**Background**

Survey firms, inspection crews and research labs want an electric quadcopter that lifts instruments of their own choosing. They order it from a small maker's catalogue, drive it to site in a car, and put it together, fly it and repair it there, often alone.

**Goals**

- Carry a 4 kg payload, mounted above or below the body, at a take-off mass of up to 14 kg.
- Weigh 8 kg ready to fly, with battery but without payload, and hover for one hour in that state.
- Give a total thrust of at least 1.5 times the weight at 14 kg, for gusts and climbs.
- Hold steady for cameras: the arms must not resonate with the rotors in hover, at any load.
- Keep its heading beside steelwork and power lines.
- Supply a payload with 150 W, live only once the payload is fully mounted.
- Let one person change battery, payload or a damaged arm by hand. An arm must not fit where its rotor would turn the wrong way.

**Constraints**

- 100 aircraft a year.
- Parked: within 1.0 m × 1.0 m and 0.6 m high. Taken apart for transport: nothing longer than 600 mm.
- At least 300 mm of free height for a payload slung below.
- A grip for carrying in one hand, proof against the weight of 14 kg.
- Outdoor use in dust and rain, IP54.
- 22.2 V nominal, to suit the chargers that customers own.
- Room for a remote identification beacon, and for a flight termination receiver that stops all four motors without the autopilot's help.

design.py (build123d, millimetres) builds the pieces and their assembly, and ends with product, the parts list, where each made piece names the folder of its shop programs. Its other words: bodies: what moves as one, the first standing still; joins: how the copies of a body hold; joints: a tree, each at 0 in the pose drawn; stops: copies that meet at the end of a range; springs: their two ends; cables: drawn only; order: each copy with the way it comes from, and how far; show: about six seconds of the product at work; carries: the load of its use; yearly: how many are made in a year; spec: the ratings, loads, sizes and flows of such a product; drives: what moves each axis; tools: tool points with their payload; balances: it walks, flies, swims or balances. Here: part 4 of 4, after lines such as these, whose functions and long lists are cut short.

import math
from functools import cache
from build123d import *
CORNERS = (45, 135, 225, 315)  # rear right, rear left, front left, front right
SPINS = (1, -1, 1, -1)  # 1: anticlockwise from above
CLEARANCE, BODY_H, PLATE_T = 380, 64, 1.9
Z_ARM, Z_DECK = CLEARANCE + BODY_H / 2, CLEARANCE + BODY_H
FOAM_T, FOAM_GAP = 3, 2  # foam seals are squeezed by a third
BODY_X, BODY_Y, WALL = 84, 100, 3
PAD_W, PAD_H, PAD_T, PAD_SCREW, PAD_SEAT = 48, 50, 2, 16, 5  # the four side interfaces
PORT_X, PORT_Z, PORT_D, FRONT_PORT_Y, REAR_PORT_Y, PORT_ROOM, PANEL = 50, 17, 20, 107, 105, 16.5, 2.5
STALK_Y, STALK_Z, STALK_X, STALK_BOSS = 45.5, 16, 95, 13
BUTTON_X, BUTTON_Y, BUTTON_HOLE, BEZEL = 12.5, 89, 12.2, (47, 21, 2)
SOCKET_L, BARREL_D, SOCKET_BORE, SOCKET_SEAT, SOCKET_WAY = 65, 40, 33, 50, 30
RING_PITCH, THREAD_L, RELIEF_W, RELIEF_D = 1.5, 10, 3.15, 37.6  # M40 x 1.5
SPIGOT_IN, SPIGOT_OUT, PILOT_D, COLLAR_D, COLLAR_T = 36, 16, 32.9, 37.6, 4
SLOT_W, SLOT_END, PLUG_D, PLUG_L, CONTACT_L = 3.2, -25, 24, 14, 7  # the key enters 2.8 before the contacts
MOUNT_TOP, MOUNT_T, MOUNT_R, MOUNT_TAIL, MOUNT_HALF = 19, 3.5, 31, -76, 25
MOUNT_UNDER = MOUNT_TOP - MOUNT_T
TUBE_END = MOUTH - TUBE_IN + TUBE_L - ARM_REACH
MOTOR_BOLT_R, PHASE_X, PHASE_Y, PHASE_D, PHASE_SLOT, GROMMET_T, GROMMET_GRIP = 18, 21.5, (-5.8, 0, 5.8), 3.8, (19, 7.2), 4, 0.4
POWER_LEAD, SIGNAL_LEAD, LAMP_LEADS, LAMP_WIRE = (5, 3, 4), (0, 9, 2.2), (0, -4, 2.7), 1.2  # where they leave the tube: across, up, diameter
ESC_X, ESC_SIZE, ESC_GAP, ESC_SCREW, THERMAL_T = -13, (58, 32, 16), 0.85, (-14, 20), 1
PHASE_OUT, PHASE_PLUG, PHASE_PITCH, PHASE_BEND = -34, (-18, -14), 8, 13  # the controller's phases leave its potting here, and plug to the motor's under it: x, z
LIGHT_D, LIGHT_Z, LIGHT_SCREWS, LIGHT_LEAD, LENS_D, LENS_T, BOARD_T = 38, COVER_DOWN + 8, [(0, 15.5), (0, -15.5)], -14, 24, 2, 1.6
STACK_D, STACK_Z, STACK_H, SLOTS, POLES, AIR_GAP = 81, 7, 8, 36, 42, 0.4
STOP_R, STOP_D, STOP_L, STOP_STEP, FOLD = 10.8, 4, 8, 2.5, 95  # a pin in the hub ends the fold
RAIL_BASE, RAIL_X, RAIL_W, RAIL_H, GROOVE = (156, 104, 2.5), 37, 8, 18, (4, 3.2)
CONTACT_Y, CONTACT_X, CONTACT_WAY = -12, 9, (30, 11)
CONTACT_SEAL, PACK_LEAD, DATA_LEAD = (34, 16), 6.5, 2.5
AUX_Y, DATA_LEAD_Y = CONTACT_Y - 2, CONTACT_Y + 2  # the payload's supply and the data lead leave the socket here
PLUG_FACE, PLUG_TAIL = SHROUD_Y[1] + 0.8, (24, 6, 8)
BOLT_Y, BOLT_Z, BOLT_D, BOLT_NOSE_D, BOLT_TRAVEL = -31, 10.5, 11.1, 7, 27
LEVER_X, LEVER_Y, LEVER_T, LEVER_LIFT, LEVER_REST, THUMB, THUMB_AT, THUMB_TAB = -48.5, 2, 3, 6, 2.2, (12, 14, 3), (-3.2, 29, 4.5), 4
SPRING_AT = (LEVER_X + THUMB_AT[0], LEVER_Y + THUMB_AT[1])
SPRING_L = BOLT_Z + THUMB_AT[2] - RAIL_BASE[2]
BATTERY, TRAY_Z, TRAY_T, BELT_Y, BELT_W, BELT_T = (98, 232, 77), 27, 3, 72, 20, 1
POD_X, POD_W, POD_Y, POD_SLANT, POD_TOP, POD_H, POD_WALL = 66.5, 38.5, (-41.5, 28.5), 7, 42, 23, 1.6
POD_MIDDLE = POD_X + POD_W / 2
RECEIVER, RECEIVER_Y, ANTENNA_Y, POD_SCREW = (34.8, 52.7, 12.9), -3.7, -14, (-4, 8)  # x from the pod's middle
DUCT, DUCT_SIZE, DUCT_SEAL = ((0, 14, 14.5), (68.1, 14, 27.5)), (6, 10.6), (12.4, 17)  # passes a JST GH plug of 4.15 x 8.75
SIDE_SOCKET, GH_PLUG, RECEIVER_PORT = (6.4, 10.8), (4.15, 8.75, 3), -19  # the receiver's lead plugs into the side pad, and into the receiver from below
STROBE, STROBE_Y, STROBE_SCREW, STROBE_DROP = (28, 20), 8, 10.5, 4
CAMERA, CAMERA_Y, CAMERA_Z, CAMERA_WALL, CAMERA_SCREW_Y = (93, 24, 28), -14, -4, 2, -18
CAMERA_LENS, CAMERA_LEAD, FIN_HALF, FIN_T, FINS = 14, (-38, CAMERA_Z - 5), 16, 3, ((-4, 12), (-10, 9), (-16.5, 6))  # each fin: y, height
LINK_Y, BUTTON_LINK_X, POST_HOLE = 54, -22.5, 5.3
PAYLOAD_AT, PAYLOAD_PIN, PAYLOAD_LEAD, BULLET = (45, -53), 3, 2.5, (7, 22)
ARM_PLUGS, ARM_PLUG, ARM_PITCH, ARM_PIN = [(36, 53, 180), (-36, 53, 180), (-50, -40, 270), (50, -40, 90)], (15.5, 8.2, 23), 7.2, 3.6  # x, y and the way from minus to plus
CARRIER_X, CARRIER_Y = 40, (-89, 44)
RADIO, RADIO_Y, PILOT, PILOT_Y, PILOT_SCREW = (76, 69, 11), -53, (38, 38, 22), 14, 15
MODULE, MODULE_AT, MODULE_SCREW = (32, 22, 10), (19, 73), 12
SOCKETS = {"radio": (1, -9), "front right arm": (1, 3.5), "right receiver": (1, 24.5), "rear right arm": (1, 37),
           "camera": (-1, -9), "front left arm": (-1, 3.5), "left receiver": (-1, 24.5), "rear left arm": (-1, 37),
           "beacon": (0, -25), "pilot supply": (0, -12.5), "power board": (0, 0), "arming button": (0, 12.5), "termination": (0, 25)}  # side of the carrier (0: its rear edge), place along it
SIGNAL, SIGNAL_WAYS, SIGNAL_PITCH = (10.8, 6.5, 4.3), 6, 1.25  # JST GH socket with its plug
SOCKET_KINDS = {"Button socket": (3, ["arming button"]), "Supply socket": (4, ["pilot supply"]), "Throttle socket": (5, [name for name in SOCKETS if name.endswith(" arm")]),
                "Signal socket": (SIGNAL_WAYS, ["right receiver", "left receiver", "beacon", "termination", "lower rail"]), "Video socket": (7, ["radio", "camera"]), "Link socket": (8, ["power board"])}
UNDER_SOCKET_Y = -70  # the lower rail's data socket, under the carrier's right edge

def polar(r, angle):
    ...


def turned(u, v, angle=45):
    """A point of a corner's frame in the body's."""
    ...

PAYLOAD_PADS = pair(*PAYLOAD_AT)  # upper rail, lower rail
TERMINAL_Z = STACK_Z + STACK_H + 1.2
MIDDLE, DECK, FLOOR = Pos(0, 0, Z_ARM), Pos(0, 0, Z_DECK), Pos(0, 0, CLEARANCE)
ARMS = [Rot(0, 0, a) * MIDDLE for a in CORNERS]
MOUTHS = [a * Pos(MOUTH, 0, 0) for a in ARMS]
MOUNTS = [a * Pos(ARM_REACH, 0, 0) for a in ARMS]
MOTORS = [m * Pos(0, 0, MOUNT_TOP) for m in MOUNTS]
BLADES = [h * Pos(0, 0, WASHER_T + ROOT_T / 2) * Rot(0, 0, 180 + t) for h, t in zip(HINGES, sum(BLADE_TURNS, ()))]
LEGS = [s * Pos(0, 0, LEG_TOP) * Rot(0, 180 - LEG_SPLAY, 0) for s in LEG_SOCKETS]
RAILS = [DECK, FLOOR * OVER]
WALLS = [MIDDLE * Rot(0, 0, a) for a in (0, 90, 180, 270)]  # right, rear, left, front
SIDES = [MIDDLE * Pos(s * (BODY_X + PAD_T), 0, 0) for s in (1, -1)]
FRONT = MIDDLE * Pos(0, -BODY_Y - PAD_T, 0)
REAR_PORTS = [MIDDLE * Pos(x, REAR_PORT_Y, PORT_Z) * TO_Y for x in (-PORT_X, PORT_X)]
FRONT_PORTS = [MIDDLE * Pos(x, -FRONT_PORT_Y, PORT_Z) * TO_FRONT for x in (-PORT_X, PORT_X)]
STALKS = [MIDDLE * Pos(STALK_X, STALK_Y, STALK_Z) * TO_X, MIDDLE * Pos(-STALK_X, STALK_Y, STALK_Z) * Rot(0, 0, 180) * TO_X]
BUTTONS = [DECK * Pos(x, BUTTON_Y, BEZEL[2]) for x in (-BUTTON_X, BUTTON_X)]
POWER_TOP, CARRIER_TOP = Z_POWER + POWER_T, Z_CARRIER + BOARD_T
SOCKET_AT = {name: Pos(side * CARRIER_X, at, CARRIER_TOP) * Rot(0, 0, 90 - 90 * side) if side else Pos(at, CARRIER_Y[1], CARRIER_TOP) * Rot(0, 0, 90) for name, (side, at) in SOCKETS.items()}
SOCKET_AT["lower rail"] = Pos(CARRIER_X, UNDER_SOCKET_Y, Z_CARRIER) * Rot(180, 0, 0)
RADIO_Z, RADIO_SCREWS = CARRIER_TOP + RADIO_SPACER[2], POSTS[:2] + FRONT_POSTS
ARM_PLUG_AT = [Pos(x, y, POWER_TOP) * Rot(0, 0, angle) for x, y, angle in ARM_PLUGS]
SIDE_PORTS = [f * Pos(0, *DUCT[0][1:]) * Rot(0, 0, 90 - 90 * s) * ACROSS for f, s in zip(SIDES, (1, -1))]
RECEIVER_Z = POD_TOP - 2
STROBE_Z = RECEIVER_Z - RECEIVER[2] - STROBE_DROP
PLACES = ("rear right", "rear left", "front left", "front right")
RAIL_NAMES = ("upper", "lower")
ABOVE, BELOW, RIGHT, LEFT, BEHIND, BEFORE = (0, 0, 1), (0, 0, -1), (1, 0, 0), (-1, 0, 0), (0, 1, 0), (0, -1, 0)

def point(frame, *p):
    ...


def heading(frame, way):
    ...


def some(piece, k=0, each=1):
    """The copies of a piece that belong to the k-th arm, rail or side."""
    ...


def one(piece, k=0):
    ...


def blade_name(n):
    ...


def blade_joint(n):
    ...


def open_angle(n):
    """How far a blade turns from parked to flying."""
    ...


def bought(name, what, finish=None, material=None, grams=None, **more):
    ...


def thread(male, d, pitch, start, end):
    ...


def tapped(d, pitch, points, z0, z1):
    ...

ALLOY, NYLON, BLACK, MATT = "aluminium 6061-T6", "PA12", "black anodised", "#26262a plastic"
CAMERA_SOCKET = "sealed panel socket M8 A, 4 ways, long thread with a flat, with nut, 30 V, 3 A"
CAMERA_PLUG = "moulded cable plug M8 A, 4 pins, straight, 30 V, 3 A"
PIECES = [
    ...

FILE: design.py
    bought("Camera socket nut", CAMERA_SOCKET, "black plastic", "PA66", 0.15, threads=tapped(10, 0.75, [(0, 0)], 2.5, 0)),
    bought("Camera socket contacts", CAMERA_SOCKET, "gold", "brass", 0.6), bought("Camera plug pins", CAMERA_PLUG, "gold", "brass", 0.3),
    bought("Camera plug", CAMERA_PLUG, "black plastic", "TPU", 6, threads=[thread(True, 8, 1, (0, 0, 3), (0, 0, -3))]),  # its coupling screw turns on its own
    bought("Thumb screw", "slim thumb screw M3 x 6", BLACK, "aluminium", 1, threads=[thread(True, 3, 0.5, (0, 0, 0), (0, 0, -6))]),
    bought("Handle screw", "high knurled thumb screw M4 x 8, head 16 x 9.5, with nylon patch", "stainless steel", "stainless steel", 8.7, threads=[thread(True, 4, 0.7, (0, 0, 0), (0, 0, -8))]),
]

ROTOR_PIECES = {"Bearing inner ring": 2, "Bearing spacer": 1, "Motor shaft": 1, "Bearing shim": 1, "Circlip": 1, "Motor bell": 1, "Magnet ring": 1, "Hub bar": 1, "Hub screw": 4, "Stop pin": 2,
                "Pivot sleeve": 2, "Blade washer": 4, "Wave washer": 2, "Hub strap": 1, "Pivot screw": 2, "Pivot nut": 2}
INSERT_HOMES = [w for _ in range(3) for w in ("Right wall", "Rear wall", "Left wall", "Front wall") for _ in range(2)] + ["Camera bracket"] * 3
SOCKET_COPIES = {name: one(kind, k) for kind, (_, names) in SOCKET_KINDS.items() for k, name in enumerate(names)}
bodies, joints, stops = {"frame": ["Floor-1"]}, [], []  # arms and legs count as frame, though each pulls out once its ring or clamp is undone
joins = [[one("Insert", n), one(home), "press"] for n, home in enumerate(INSERT_HOMES)]  # knurled, and melted in
for k, place in enumerate(PLACES):
    bodies[f"{place} rotor"] = [name for piece, each in ROTOR_PIECES.items() for name in some(piece, k, each)]
    bodies[f"{place} ring"] = [one("Locking ring", k), one("Ring seal", k)]
    joints += [{"name": f"{place} rotor", "type": "hinge", "on": "frame", "moves": f"{place} rotor", "at": point(MOTORS[k], 0, 0, STACK_Z + STACK_H / 2), "axis": ABOVE},
               {"name": f"{place} ring", "type": "screw", "on": "frame", "moves": f"{place} ring", "at": point(MOUTHS[k], 0, 0, 0), "axis": heading(MOUTHS[k], RIGHT),
                "pitch": RING_PITCH, "range": [0, 360 * (THREAD_L + 2) / RING_PITCH], "comes_out": True, "holds_by": [one("Ring seal", k), one("Arm spigot", k)]}]
    stops.append({"joint": f"{place} ring", "at": 0, "between": [one("Locking ring", k), one("Arm spigot", k)]})
    for n in (2 * k, 2 * k + 1):
        ends = [open_angle(n) - FOLD, open_angle(n) + FOLD]
        bodies[blade_joint(n)] = [blade_name(n)]
        joints.append({"name": blade_joint(n), "type": "hinge", "on": f"{place} rotor", "moves": blade_joint(n), "at": point(BLADES[n], 0, 0, 0), "axis": ABOVE, "range": ends,
                       "holds_by": [one("Blade washer", 2 * n + 1), blade_name(n)]})
        stops += [{"joint": blade_joint(n), "at": end, "between": [blade_name(n), one("Stop pin", n)]} for end in ends]
        joins += [[one("Stop pin", n), one("Hub bar", k), "press"], [one("Bearing inner ring", n), one("Motor shaft", k), "press"], [one("Receptacle pin", n), one("Arm socket", k), "press"]]
    joins.append([one("Bearing outer ring", 2 * k), one("Motor base", k), "press"])
    joins += [[one(a, k), one(b, k), how] for a, b, how in (
        ("Key pin", "Arm socket", "press"), ("Spigot pin", "Arm spigot", "press"), ("Arm plug", "Arm spigot", "glue"), ("Arm tube", "Arm spigot", "glue"), ("Arm tube", "Motor mount", "clamp"),
        ("Tube pin", "Motor mount", "press"), ("Light lens", "Motor cover", "glue"), ("Stator stack", "Motor base", "glue"), ("Magnet ring", "Motor bell", "glue"),
        ("Motor shaft", "Motor bell", "press"), ("Circlip", "Motor shaft", "snap"), ("Leg tube", "Leg socket", "clamp"), ("Foot", "Leg tube", "press"),
        ("Phase grommet", "Motor mount", "press"), ("Tail seal", "Motor mount", "glue"))]
for k, name in enumerate(RAIL_NAMES):
    bodies[f"{name} bolt"], bodies[f"{name} catch"] = some("Rail bolt", k), some("Rail lever", k)
    joints += [{"name": f"{name} catch", "type": "hinge", "on": "frame", "moves": f"{name} catch", "at": point(RAILS[k], LEVER_X, LEVER_Y, BOLT_Z), "axis": heading(RAILS[k], LEFT), "range": [0, LEVER_LIFT]},
               {"name": f"{name} bolt", "type": "slide", "on": "frame", "moves": f"{name} bolt", "at": point(RAILS[k], 0, BOLT_Y, BOLT_Z), "axis": heading(RAILS[k], RIGHT), "range": [0, BOLT_TRAVEL],
                "after": {f"{name} catch": LEVER_LIFT}}]
    stops += [{"joint": f"{name} catch", "at": end, "between": [one("Rail lever", k), one("Rail", k)]} for end in (0, LEVER_LIFT)]
    stops += [{"joint": f"{name} bolt", "at": end, "between": [one("Rail bolt", k), one("Bolt pin", k)]} for end in (0, BOLT_TRAVEL)]
    joins += [[one(pin, k), one("Rail", k), "glue"] for pin in ("Bolt pin", "Lever pin")]
for k, name in enumerate(("power button", "arming button")):
    bodies[name] = some(f"{name.capitalize()} cap")
    joints.append({"name": name, "type": "slide", "on": "frame", "moves": name, "at": point(BUTTONS[k], 0, 0, 1.5), "axis": BELOW, "range": [0, 1.5]})
bodies["battery"] = ["Battery cradle-1", "Rail plug-1", "Rail plug nose-1", "Battery pad-1", "Battery-1", *some("Plug screw", 0, 2), *some("Battery belt", 0, 2)]
joints.append({"name": "battery", "type": "slide", "on": "frame", "moves": "battery", "at": point(RAILS[1], 0, 0, 4), "axis": BEHIND, "range": [0, 100], "comes_out": True,
               "after": {"lower catch": LEVER_LIFT, "lower bolt": BOLT_TRAVEL}})

joins += [*[[name, "Deck-1", "glue"] for name in ("Data plate-1", "Badge-1", "Button bezel-1", "Gasket-2")], ["Gasket-1", "Floor-1", "glue"], ["Battery pad-1", "Battery cradle-1", "glue"],
          ["Side socket-1", "Right wall-1", "glue"], ["Side socket-2", "Left wall-1", "glue"], ["Socket cap-1", "Rail socket-1", "press"],
          *[[name, "Radio-1", "glue"] for name in some("Radio spacer", 0, 4)],
          *[[belt, held, "tie"] for belt in some("Battery belt", 0, 2) for held in ("Battery-1", "Battery cradle-1")],  # buckled
          *[[name, "Carrier board-1", "solder"] for name in SOCKET_COPIES.values()],
          *[[name, "Power board-1", "solder"] for name in some("Power plug", 0, 2) + some("Arm power plug", 0, 4) + some("Fuse terminal", 0, 2) + some("Contact bush", 0, 2) + some("Drop socket", 0, 2)]]


def lead(d, colour, *stations, body="frame"):
    """A cable through stations of (frame, point, direction)."""
    return {"d": d, "finish": f"{colour} rubber", "through": [[body, point(f, *p), heading(f, way)] for f, p, way in stations]}


def from_socket(name, across=0):
    return SOCKET_AT[name], (0, across, SIGNAL[2] / 2), RIGHT


def from_rail(rail, y, way):
    """Stations of a lead that leaves a rail's socket through its seal, and turns along the plate to the rear (1) or the front (-1)."""
    bend = 7.6
    return [(rail, (0, y, FOAM_GAP), BELOW), (rail, (0, y, 0), BELOW), (rail, (0, y + way * bend, -bend), (0, way, 0))]


def twist(mouth, angle, across=0, up=0):
    """Stations of a lead that winds along an arm's tube. The turns stow 45 mm, so that the arm's plug comes out far enough to take the contacts."""
    r, start, pitch, turns = 9, 25, 90, 3
    steps = [(start + n * pitch / 4, *polar(r, angle + 90 * n)) for n in range(4 * turns + 1)]
    return [(mouth, (x, y + across, z + up), (pitch / math.tau, -z, y)) for x, y, z in steps]


def abreast(frame, path, across, up):
    """Stations of one wire of a bundle that follows a path of (point, direction)."""
    planes = [Plane(p, Vector(ABOVE).cross(Vector(way)), way) for p, way in path]
    return [(frame, tuple(plane.from_local_coords((across, up))), tuple(plane.z_dir)) for plane in planes]


# Supply rails
#   22.2 V, 150 A and 240 A peak: battery (300 A peak), on either rail > 8 AWG > rail plug > rail socket > power board > 175 A fuse > shunts > XT60 > 12 AWG, 40 A and 60 A peak
#     > arm connector > speed controller > three 12 AWG phases with bullet plugs > stator
#     The lower socket's posts are screwed to bushes in the board; the upper one's reach it by copper links and 8 mm pins. Both have plus on the side of their catch, and a cap closes the one not in use.
#     The shunts give 12.5 mV/A, 3.0 V at the peak. The flight controller draws the throttle back to 150 A in all within 5 s; so long at 240 A warms the 8 AWG leads by 23 K, and the fuse holds.
#   22.2 V, 10 A: behind the shunts > 15 A fuse > two MOSFETs back to back > bullet plugs > 16 AWG > the small supply contact of each rail, with the minus pin as its return.
#     A strap in the payload's plug closes the presence loop, which turns it on; the flight controller reads the loop, and can pull it off. A payload has no contact on the plus pin.
#   5.3 V, 1 A: the flight controller's own converter on the power board, behind a 1 A fuse > its own lead > diode > flight controller, throttle gates and termination receiver
#   12 V, 2 A: converter on the power board, behind a 3 A fuse and a MOSFET against wrong polarity > link lead > carrier board > a resettable fuse each > radio, camera and each arm's light board
#   5.3 V, 2 A: converter on the carrier board > a resettable fuse each > receivers with their strobes, and beacon; through a diode it is the flight controller's second supply
# Power button: until it is latched in, its contact holds both converters of the power board off, and with them all throttle signals and the payload; a broken lead leaves the aircraft running. Sliding the cradle out isolates the pack.
# Inputs: receivers, radio, beacon, arming button, both rails' CAN (with the pack's cell voltages and temperature) and the supply's current and voltage reach the flight controller through the carrier board.
#   Heading comes from the two receivers, or from the compass in each, on an I2C bus of its own: 150 A make 9 microtesla there. Each receiver's time pulse flashes its strobe.
# Stop: disarming, or the termination receiver's contact, shuts the CMOS gates of the four throttle lines on the carrier board, and the controllers stop the motors. There are no brakes or encoders.
# The leads from the signal sockets, and on through the outriggers, are sheathed cables of up to eight cores, each with its own return.
# Their plugs are keyed by the number of ways: power button 2, arming button 3, the flight controller's supply 4, arms 5, the 5 V units and the rails 6, radio and camera 7, the 12 V link 8.
# Each lead to the deck lies in a loop, so that the deck lifts far enough to unplug it. A loop of 80 mm lies in each motor cover, and one of 90 mm in each pod. The camera's plug passes through its housing.
HERE, POLARITY = Location(), ((1, "red"), (-1, "black"))
esc_in, esc_under, (plug_x, plug_z), loop_z = ESC_X - ESC_SIZE[0] / 2, MOUNT_UNDER - ESC_GAP - ESC_SIZE[2], PHASE_PLUG, LIGHT_Z + 5
lamp_loop = [((TUBE_END, *LAMP_LEADS[:2]), RIGHT), ((TUBE_END + FOAM_T, *LAMP_LEADS[:2]), RIGHT), ((-41, 3, -12), (0.4, 0.6, -1)), ((-32, 13, loop_z + 1), (1, 0.5, -0.4)), ((-15, 16, loop_z), RIGHT),
             ((10, 16, loop_z), RIGHT), ((18, 8, loop_z), BEFORE), ((10, 0, loop_z), LEFT)]
cables = []
for k, place in enumerate(PLACES):
    arm, mouth, end, side = ARMS[k], MOUTHS[k], MOUNTS[k], 1 if k in (0, 3) else -1
    across, up, d = POWER_LEAD
    for s, colour in POLARITY:
        pole = point(ARM_PLUG_AT[k], s * ARM_PITCH / 2, 0, ARM_PLUG[2])
        along, beside = turned(*pole[:2], -CORNERS[k])
        arch = (arm, (along + 14, (4 * beside + s * across) / 5, pole[2] - Z_ARM + 14), (1, (s * across - beside) / 30, 0))
        cables += [lead(d, colour, (HERE, pole, ABOVE), arch, (mouth, (-SOCKET_SEAT, s * across, -2), RIGHT)),
                   lead(d, colour, (mouth, (PLUG_L - SPIGOT_IN, s * across, -2), RIGHT), *twist(mouth, 90 - 90 * s), *[(end, (x, s * across, up), RIGHT) for x in (TUBE_END, esc_in)])]
    bend = [(HERE, (side * 59, -16, Z_ARM + 2), BEFORE), (HERE, (side * 59, -46, Z_ARM + 7), BEFORE)] if k > 1 else []
    bundle = [polar((LAMP_LEADS[2] - LAMP_WIRE) / 2, angle) for angle in (210, 90, 330)]
    cables += [lead(3, "grey", from_socket(f"{place} arm"), *bend, (mouth, (-SOCKET_L, 0, 1), (3, 0, 1)), (mouth, (-SOCKET_SEAT, 0, 7), RIGHT)),
               lead(SIGNAL_LEAD[2], "white", (mouth, (PLUG_L - SPIGOT_IN, 0, 7), RIGHT), *twist(mouth, 90), *[(end, (x, *SIGNAL_LEAD[:2]), RIGHT) for x in (TUBE_END, esc_in)]),
               *[lead(LAMP_WIRE, colour, (mouth, (PLUG_L - SPIGOT_IN, 4 * y, -8), RIGHT), *twist(mouth, 270, y, z), *abreast(end, lamp_loop, y, z),
                      (end, (LIGHT_LEAD, -2 * y, LIGHT_Z + LAMP_WIRE / 2), LEFT)) for (y, z), colour in zip(bundle, ("red", "black", "grey"))]]
    for n, y, colour in zip((-1, 0, 1), PHASE_Y, ("blue", "yellow", "orange")):
        row = n * PHASE_PITCH
        cables += [lead(PHASE_D, colour, (end, (PHASE_OUT, row, esc_under), BELOW), *[(end, (x, row, plug_z), RIGHT) for x in (PHASE_OUT + PHASE_BEND, plug_x)]),
                   lead(PHASE_D, colour, *[(end, (x, row, plug_z), RIGHT) for x in (plug_x + BULLET[1], PHASE_X - PHASE_BEND)], (end, (PHASE_X, row, plug_z + PHASE_BEND), ABOVE),
                        *[(end, (PHASE_X, y, z), ABOVE) for z in (MOUNT_TOP - GROMMET_T, MOUNT_TOP + TERMINAL_Z)])]
for x, d, colour in ((-CONTACT_X, PACK_LEAD, "red"), (CONTACT_X, PACK_LEAD, "black"), (0, DATA_LEAD, "grey")):
    tail = -BATTERY[1] / 2
    cables.append(lead(d, colour, *[(RAILS[1], (x, y, z), way) for y, z, way in ((PLUG_FACE, 22.5, BEFORE), (tail - 1, 22.5, BEFORE), (tail - 22, 43.5, ABOVE), (tail, 64.5, BEHIND))], body="battery"))
for s, side in ((1, "right"), (-1, "left")):
    pod, middle = SIDES[s < 0], s * POD_MIDDLE
    duct = (s * (DUCT[1][0] - DUCT[0][0]), 0, DUCT[1][2] - DUCT[0][2])
    under_receiver = RECEIVER_Z - RECEIVER[2] - SIGNAL[2] / 2
    pod_loop = [(POD_X - POD_MIDDLE, DUCT[1][1], 0), (7, DUCT[1][1], 0), (15, 6, -90), (15, -18, -90), (0, -33, 180), (-15, -18, 90), (-15, -12, 90), (-7.5, -4.5, 0), (0, -12, -90), (0, RECEIVER_PORT, -90)]  # x, y, bearing
    cables += [
        lead(3, "grey", from_socket(f"{side} receiver"), (SIDE_PORTS[s < 0], (0, 0, -PAD_T - WALL - 1), ABOVE)),
        lead(2.2, "black", (SIDE_PORTS[s < 0], (0, 0, GH_PLUG[2]), ABOVE), (pod, (s * 30, DUCT[0][1], 20), duct),
             *[(pod, (middle + s * x, y, under_receiver), (*polar(1, 90 + s * (bearing - 90)), 0)) for x, y, bearing in pod_loop]),
        lead(1.2, "grey", (pod, (middle + s * 4, STROBE_Y - 17, RECEIVER_Z - RECEIVER[2]), BELOW), (pod, (middle + s * 3, STROBE_Y - STROBE[1] / 2, STROBE_Z - BOARD_T / 2), BEHIND)),
        lead(2, "black", (STALKS[s < 0], (0, 0, -PANEL - 7), BELOW), (HERE, (s * 64, STALK_Y, Z_ARM + STALK_Z), (-s, 0, 0)), (HERE, (s * 46, 25, Z_ARM + STALK_Z), BEFORE),
             (HERE, (s * 46, -36, Z_ARM + 6), BEFORE), (HERE, (s * RADIO[0] / 2, -45, RADIO_Z + 6), (-s, 0, 0))),
        lead(2, "black", (REAR_PORTS[s > 0], (0, 0, -PANEL - 7), BELOW), (HERE, (s * 32, MODULE_AT[1], CLEARANCE + PLATE_T + MODULE[2]), BELOW)),
        lead(2.5, "grey", from_socket("termination" if s > 0 else "beacon"), (HERE, (s * 25, MODULE_AT[1] - 7, CLEARANCE + PLATE_T + MODULE[2]), BELOW)),
        *[lead(1.4, wire, from_socket("arming button", -t * SIGNAL_PITCH) if s > 0 else (HERE, (t * 0.7 + BUTTON_LINK_X, LINK_Y, POWER_TOP), ABOVE),
               *[(HERE, (s * BUTTON_X + t * 2.5, y, Z_ARM + z), way) for y, z, way in ((LINK_Y, 14, ABOVE), (62, 25, BEHIND), (70, 6, BELOW), (80, -14, BEHIND))],
               (BUTTONS[s > 0], (t * 2.5, 0, -23), ABOVE)) for t, wire in POLARITY]]
upper_bullet, lower_bullet = [(HERE, (x, y, POWER_TOP + BULLET[1]), BELOW) for x, y in PAYLOAD_PADS]
cables += [
    *[lead(3, "grey", from_socket(name), *[(HERE, (SOCKETS[name][1], LINK_Y, z), BELOW) for z in (CARRIER_TOP - 8, POWER_TOP)]) for name in ("power board", "pilot supply")],
    lead(2.5, "grey", from_socket("radio"), (HERE, (CARRIER_X + 10, -19, CARRIER_TOP + 3), BEFORE), (HERE, (RADIO[0] / 2, -30, RADIO_Z + 3), LEFT)),
    lead(3, "grey", from_socket("camera"), (HERE, (-PORT_X - 2, -21, Z_ARM + 3), (0, -3, 2)), (HERE, (-44, -46, Z_ARM + PORT_Z + 3), BEFORE), (HERE, (-PORT_X + 4, -68, Z_ARM + PORT_Z), BEFORE), (FRONT_PORTS[0], (0, 0, -15), ABOVE)),
    lead(DATA_LEAD, "grey", *from_rail(DECK, DATA_LEAD_Y, 1), (DECK, (8, 30, -7), BEHIND), (DECK, (0, 38, -8), LEFT), (DECK, (-8, 30, -9), BEFORE),
         (DECK, (-1, -3, -10.5), BEFORE), (DECK, (0, CONTACT_Y, -20), BELOW), (HERE, (0, CONTACT_Y, CARRIER_TOP), BELOW)),
    lead(PAYLOAD_LEAD, "red", *from_rail(DECK, AUX_Y, -1), (DECK, (-22, -62, -8), BEFORE), (DECK, (-6, -78, -8), RIGHT),
         (DECK, (30, -62, -9), (5, 3, 0)), upper_bullet),
    lead(DATA_LEAD, "grey", *from_rail(RAILS[1], DATA_LEAD_Y, 1), (FLOOR, (9, 8, 6.5), RIGHT), (FLOOR, (18, -1, 6.5), BEFORE), (FLOOR, (10, -58, 6.5), BEFORE),
         *[(FLOOR, (x, UNDER_SOCKET_Y, 6.5), RIGHT) for x in (22, CARRIER_X + 2)], (FLOOR, (CARRIER_X + 11, UNDER_SOCKET_Y, 15.5), ABOVE), (*from_socket("lower rail")[:2], LEFT)),
    lead(PAYLOAD_LEAD, "red", *from_rail(RAILS[1], AUX_Y, -1), (FLOOR, (-30, -68, 6.5), (-3, -1, 0)),
         *[(FLOOR, (-PAYLOAD_AT[0], y, z), way) for y, z, way in ((-71, 22, ABOVE), (-71, 34, ABOVE), (-62, 43, BEHIND))], lower_bullet),
    lead(3.2, "black", (FRONT_PORTS[0], (0, 0, 31), ABOVE), (FRONT, (-45, -51, 4), (0.4, 0, -1)), (FRONT, (CAMERA_LEAD[0], CAMERA_Y - CAMERA[1] - 1, CAMERA_LEAD[1]), BEHIND),
         (FRONT, (CAMERA_LEAD[0], CAMERA_Y - CAMERA[1] + CAMERA_WALL, CAMERA_LEAD[1]), BEHIND))]


def put(names, way=None, travel=30, **more):
    return {"put": [names] if isinstance(names, str) else list(names), **({"from": list(way), "travel": travel} if way else {}), **more}


def unit(name, steps, way, travel):
    """Built on the bench, then fitted as one."""
    return [{"group": name, "steps": steps}, put("@" + name, way, travel)]


def inserts(*numbers):
    return [one("Insert", n) for n in numbers]


def rail_steps(k):
    out = heading(RAILS[k], ABOVE)
    return [put(one("Rail", k), out), put(one("Contact seal", k), out), put([one("Rail socket frame", k), one("Rail socket", k), *some("Rail contact", k, 2)], out), put(some("Socket screw", k, 2) + some("Post screw", k, 2), out)]


def latch_steps(k):
    lift = [5 * v for v in heading(RAILS[k], ABOVE)]
    return [put(one("Rail bolt", k), heading(RAILS[k], RIGHT), 140), put(one("Bolt pin", k), BEFORE, 20), put(one("Rail lever", k), path=[[0, 14, 0], lift, [0, 80, 0]]),
            put(one("Lever pin", k), RIGHT, 17 + 3 * k), put(one("Lever spring", k), heading(RAILS[k], LEFT), 8)]


def socket_steps(k, way):
    out = heading(ARMS[k], RIGHT)
    pins = [put(one("Receptacle pin", 2 * k + n), heading(ARMS[k], (0, s, 0)), 10) for n, s in enumerate((1, -1))]
    return unit(f"{PLACES[k]} socket", [put(one("Arm socket", k)), put(one("Arm receptacle", k), out, 55), *pins, put(one("Key pin", k), heading(ARMS[k], (0, SPINS[k], 0)), 10),
                                        put(one("Corner seal", k), out, 22)], way, 50)


def wall_steps(k, name, fittings):
    out = heading(WALLS[k], RIGHT)
    return unit(name.lower(), [put(one(name)), put(inserts(2 * k, 2 * k + 1), ABOVE, 8), put(inserts(8 + 2 * k, 9 + 2 * k), BELOW, 8), put(inserts(16 + 2 * k, 17 + 2 * k), out, 8), *fittings], out, 90)


def outrigger_steps(k, side):
    """The lead is drawn out of the foot to be plugged in, and its loop is laid back into the pod before the lens goes on."""
    out = (RIGHT, LEFT)[k]
    pod = [put(f"{side} outrigger-1"), put(one("Receiver", k), BELOW, 35), put(one("Receiver screw", k), ABOVE, 10), put(one("Antenna seal", k), ABOVE, 10),
           put(one("Helical antenna", k), ABOVE, 15), put(one("Strobe board", k), BELOW, 15), put(some("Strobe screw", k, 2), BELOW, 15)]
    return [put(one("Duct seal", k), out, 8), *unit(f"{side.lower()} outrigger", pod, out, 30), put(some("Interface screw", k, 2), out, 20),
            put(one("Lens gasket", k), BELOW, 10), put(one("Strobe lens", k), BELOW, 10), put(some("Lens screw", k, 3), BELOW, 12)]


def link_steps(k):
    pin = [put(one("Contact link", k)), put(one("Drop pin", k), BELOW, 10), put(one("Drop pin screw", k), ABOVE, 12)]
    return [*unit(f"{('plus', 'minus')[k]} link", pin, BELOW, 12), put(one("Link screw", k), BELOW, 12)]


def arm_steps(k):
    """The controller's and the lamp's leads are fed through the tail seal and the tube, and the arm's plug goes onto them last."""
    out, inward, place = heading(ARMS[k], RIGHT), heading(ARMS[k], LEFT), PLACES[k]
    bearing = lambda n: [one("Bearing inner ring", n), one("Bearing outer ring", n)]
    rotor = [put(one("Motor bell", k)), put(one("Magnet ring", k), BELOW, 10), put(one("Motor shaft", k), ABOVE, 35)]  # then balanced as one to G6.3, with putty under the bell
    motor = [put(one("Motor base", k)), put(bearing(2 * k), BELOW, 12), put(one("Bearing spacer", k), ABOVE, 15), put(one("Preload spring", k), ABOVE, 10), put(bearing(2 * k + 1), ABOVE, 10),
             put([one("Stator stack", k), one("Stator winding", k)], ABOVE, 20), *unit(f"{place} bell", rotor, ABOVE, 25), put(one("Bearing shim", k), BELOW, 8), put(one("Circlip", k), BELOW, 8)]
    cover = [put(one("Motor cover", k)), put(one("Light lens", k), BELOW, 6), put(one("Light board", k), ABOVE, 35), put(some("Light screw", k, 2), ABOVE, 40),
             put(one("Cover gasket", k), ABOVE, 6)]
    ring = [put(one("Locking ring", k)), put(one("Ring seal", k), out, 10)]
    return unit(f"{place} arm", [
        put(one("Arm spigot", k)), put(one("Arm seal", k), inward, 20), put(one("Arm tube", k), out, 40), put(one("Spigot pin", k), ABOVE, 10),
        *unit(f"{place} locking ring", ring, out, 370),
        put(one("Motor mount", k), out, 35), put(one("Tube pin", k), ABOVE, 10), put(some("Mount clamp screw", k, 2), BELOW, 25),
        put(one("Tail seal", k), BELOW, 40), put(one("Phase grommet", k), ABOVE, 8), *unit(f"{place} motor", motor, ABOVE, 15),
        put(some("Motor screw", k, 4), BELOW, 15), put(one("Thermal pad", k), BELOW, 40), put(one("Speed controller", k), BELOW, 40), put(some("Controller screw", k, 2), BELOW, 15),
        put(some("Phase plug", k, 3), BELOW, 20), put(one("Arm plug", k), inward, 20),
        *unit(f"{place} cover", cover, BELOW, 40), put(some("Cover screw", k, 4), BELOW, 45)], out, 55)


def propeller_steps(k):
    """The propeller is built and balanced to G6.3 on the bench, and goes on and off as one."""
    steps = [put(one("Hub bar", k)), put(some("Stop pin", k, 2), ABOVE, 8), put(some("Pivot sleeve", k, 2), ABOVE, 10), put(some("Blade washer", k, 4)[::2], ABOVE, 12),
             *[put(blade_name(n), ABOVE, 30) for n in sorted((2 * k, 2 * k + 1), reverse=SPINS[k] > 0)], put(some("Blade washer", k, 4)[1::2], ABOVE, 6),
             put(some("Wave washer", k, 2), ABOVE, 6), put(one("Hub strap", k), ABOVE, 10), put(some("Pivot screw", k, 2), ABOVE, 25), put(some("Pivot nut", k, 2), BELOW, 15)]
    return [*unit(f"{PLACES[k]} propeller", steps, ABOVE, 15), put(some("Hub screw", k, 4), ABOVE, 30)]


# Walls and sockets are nested on the bench, and come straight down onto the gasket that is stuck to the floor.
ring_of_walls = [
    *wall_steps(0, "Right wall", [put("Antenna jack-1", LEFT, 25), put("Antenna jack nut-1", RIGHT, 10), put("Radio antenna-1", RIGHT, 10), put("Side socket-1", LEFT, 15)]),
    *socket_steps(0, LEFT), *socket_steps(3, LEFT),
    *wall_steps(1, "Rear wall", [put(some("Antenna jack", 1, 2), BEFORE, 20), put(some("Antenna jack nut", 1, 2), BEHIND, 10), put(["Beacon antenna-1", "Termination antenna-1"], BEHIND, 10),
                                 put("Interface cover-1", BEHIND, 10), put(some("Short screw", 0, 2), BEHIND, 10)]),
    *socket_steps(1, BEFORE),
    *wall_steps(3, "Front wall", [put(["Vent-1", "Camera socket-1", "Camera socket contacts-1"], BEFORE, 20), put(["Vent nut-1", "Camera socket nut-1"], BEHIND, 15)]),
    *socket_steps(2, BEHIND),
    *wall_steps(2, "Left wall", [put("Antenna jack-2", RIGHT, 25), put("Antenna jack nut-2", LEFT, 10), put("Radio antenna-2", LEFT, 10), put("Side socket-2", RIGHT, 15)])]
under_bosses = [[0, 0, 9], [0, 5, 0], [0, 0, 45]]  # the carrier and the radio slide in under the front wall's upper bosses
order = [put("Floor-1"), put("Gasket-1", ABOVE, 10), *unit("ring of walls", ring_of_walls, ABOVE, 20), put(some("Floor bolt", 0, 4) + some("Plate screw", 1, 4), BELOW, 15),
          put(some("Leg socket", 0, 4), BELOW, 15), put(some("Leg socket bolt", 0, 8), BELOW, 25),
          put(some("Short standoff", 0, 4) + some("Long standoff", 0, 2) + ["Beacon-1", "Termination receiver-1"], ABOVE, 65), put(some("Floor screw", 0, 6), BELOW, 10),
          *rail_steps(1), put(some("Rail screw", 1, 4), BELOW, 15),
          *unit("distribution", [put("Power board-1"), put(some("Power plug", 0, 2) + some("Arm power plug", 0, 4) + some("Fuse terminal", 0, 2) + some("Contact bush", 0, 2) + some("Drop socket", 0, 2), ABOVE, 10),
                                 put("Main fuse-1", ABOVE, 10), put(some("Fuse screw", 0, 2), ABOVE, 12)], ABOVE, 60),
          put(some("Stud standoff", 0, 4) + some("Contact screw", 0, 2), ABOVE, 15),
          {"group": "avionics", "steps": [put("Carrier board-1"), put([SOCKET_COPIES[name] for name in SOCKETS], ABOVE, 10), put(SOCKET_COPIES["lower rail"], BELOW, 10),
                                          put("Flight controller-1", ABOVE, 10), put(some("Flight controller screw", 0, 4), BELOW, 10)]},
          put("@avionics", path=under_bosses), put(some("Carrier screw", 0, 2), ABOVE, 30),
          {"group": "radio", "steps": [put("Radio-1"), put(some("Radio spacer", 0, 4), BELOW, 8)]}, put("@radio", path=under_bosses), put(some("Radio screw", 0, 4), ABOVE, 25),
          *unit("deck", [put("Deck-1"), put("Gasket-2", BELOW, 10), *rail_steps(0), put(some("Rail nut", 0, 4), BELOW, 10), put("Link guide-1", BELOW, 12), *link_steps(0), *link_steps(1),
                         put(some("Handle lug", 0, 2), ABOVE, 10), put(some("Lug screw", 0, 4), BELOW, 12), put(["Button bezel-1", "Data plate-1", "Badge-1"], ABOVE, 10), put(some("Button seal", 0, 2), ABOVE, 10),
                         *[put([f"{name} button body-1", f"{name} button cap-1"], ABOVE, 30) for name in ("Power", "Arming")], put(["Power button nut-1", "Arming button nut-1"], BELOW, 25)], ABOVE, 55),
          put(some("Plate screw", 0, 4) + some("Rail screw", 0, 4), ABOVE, 15), put(some("Bright socket plate", 0, 2) + some("Black socket plate", 0, 2), ABOVE, 10), put(some("Deck bolt", 0, 8), ABOVE, 15),
          *unit("cradle", [put("Battery cradle-1"), put(["Rail plug-1", "Rail plug nose-1"], ABOVE, 30), put(some("Plug screw", 0, 2), BELOW, 20), put("Battery pad-1", BELOW, 20)], BEHIND, 170),
          *latch_steps(0), *latch_steps(1), put("Socket cap-1", BEHIND, 10), put("Handle-1", ABOVE, 30), put("Handle screw-1", RIGHT, 12), put("Handle screw-2", LEFT, 12),
          *outrigger_steps(0, "Right"), *outrigger_steps(1, "Left"),
          *unit("camera bracket", [put("Camera bracket-1"), put(inserts(24), RIGHT, 8), put(inserts(25), LEFT, 8), put(inserts(26), ABOVE, 8), put("Short screw-4", ABOVE, 10)], BEFORE, 20), put(some("Interface screw", 2, 2), BEFORE, 25),
          *unit("camera", [put("Camera housing-1"), put("Camera-1", BEHIND, 35), put(some("Camera screw", 0, 2), BEFORE, 10)], BEFORE, 25),
          put("Thumb screw-1", RIGHT, 10), put("Short screw-3", LEFT, 10), put(["Camera plug-1", "Camera plug pins-1"], BEFORE, 12)]
for k, place in enumerate(PLACES):
    down = heading(LEGS[k], ABOVE)
    order += [*unit(f"{place} leg", [put(one("Leg tube", k)), put(one("Foot", k), down, 30)], down, 45), put(one("Leg clamp screw", k), heading(ARMS[k], BEFORE), 20), *arm_steps(k), *propeller_steps(k)]
order += [put("Battery-1", BELOW, 20), put(some("Battery belt", 0, 2), in_place="tied")]

product = {
    "name": "Tundra 2 modular quadcopter, long arms",
    "yearly": 100,
    "pieces": {name: entry for piece in PIECES for name, entry in piece.items()},
    "bodies": bodies,
    "joins": joins,
    "joints": joints,
    "stops": stops,
    "springs": [{"copy": one("Lever spring", k), "from": ["frame", point(r, *SPRING_AT, RAIL_BASE[2])],
                 "to": [f"{RAIL_NAMES[k]} catch", point(r, *SPRING_AT, RAIL_BASE[2] + SPRING_L)]} for k, r in enumerate(RAILS)],
    # 190 KV gives 2.0 N m at 40 A and 4,220 rpm unloaded. A propeller takes that torque at 3,400 rpm and pulls 64 N; 14 kg hover at 2,500 rpm and 1.1 N m.
    "drives": [{"joint": f"{place} rotor", "by": [one("Stator stack", k), one("Magnet ring", k)], "rated": 2.0, "peak": 3.0, "speed": 4220 * 6, "brake": False} for k, place in enumerate(PLACES)],
    # The payload takes the rail that the pack leaves free. With the pack on top, the handle is taken off.
    "tools": [{"on": one("Rail", k), "at": point(r, 0, 0, RAIL_H), "payload_kg": 4} for k, r in enumerate(RAILS)],
    "carries": [{"on": some("Rail", k), "newtons": 40} for k in range(len(RAILS))],
    "balances": True,
    "cables": cables,
    "order": order,
    "show": [{"move": {"power button": 1.5}, "seconds": 0.2}, {"move": {"arming button": 1.5}, "seconds": 0.2}, {"move": {"arming button": 0}, "seconds": 0.2}, {"move": {blade_joint(n): open_angle(n) for n in range(8)}, "seconds": 1.5}, {"light": True, "seconds": 0.5},
             {"move": {f"{place} rotor": 1800 * spin for place, spin in zip(PLACES, SPINS)}, "seconds": 4, "steady": True}],
    "spec": {"grams": 8000, "size": [880, 880, 513], "volts": 22.2, "watts": 745, "ip": 54, "run_hours": 1,
             "loads": [{"on": "Motor base-1", "newtons": 64, "way": ABOVE}, {"on": "Handle-1", "newtons": 137, "way": ABOVE}]},  # full thrust; carried at 14 kg
}
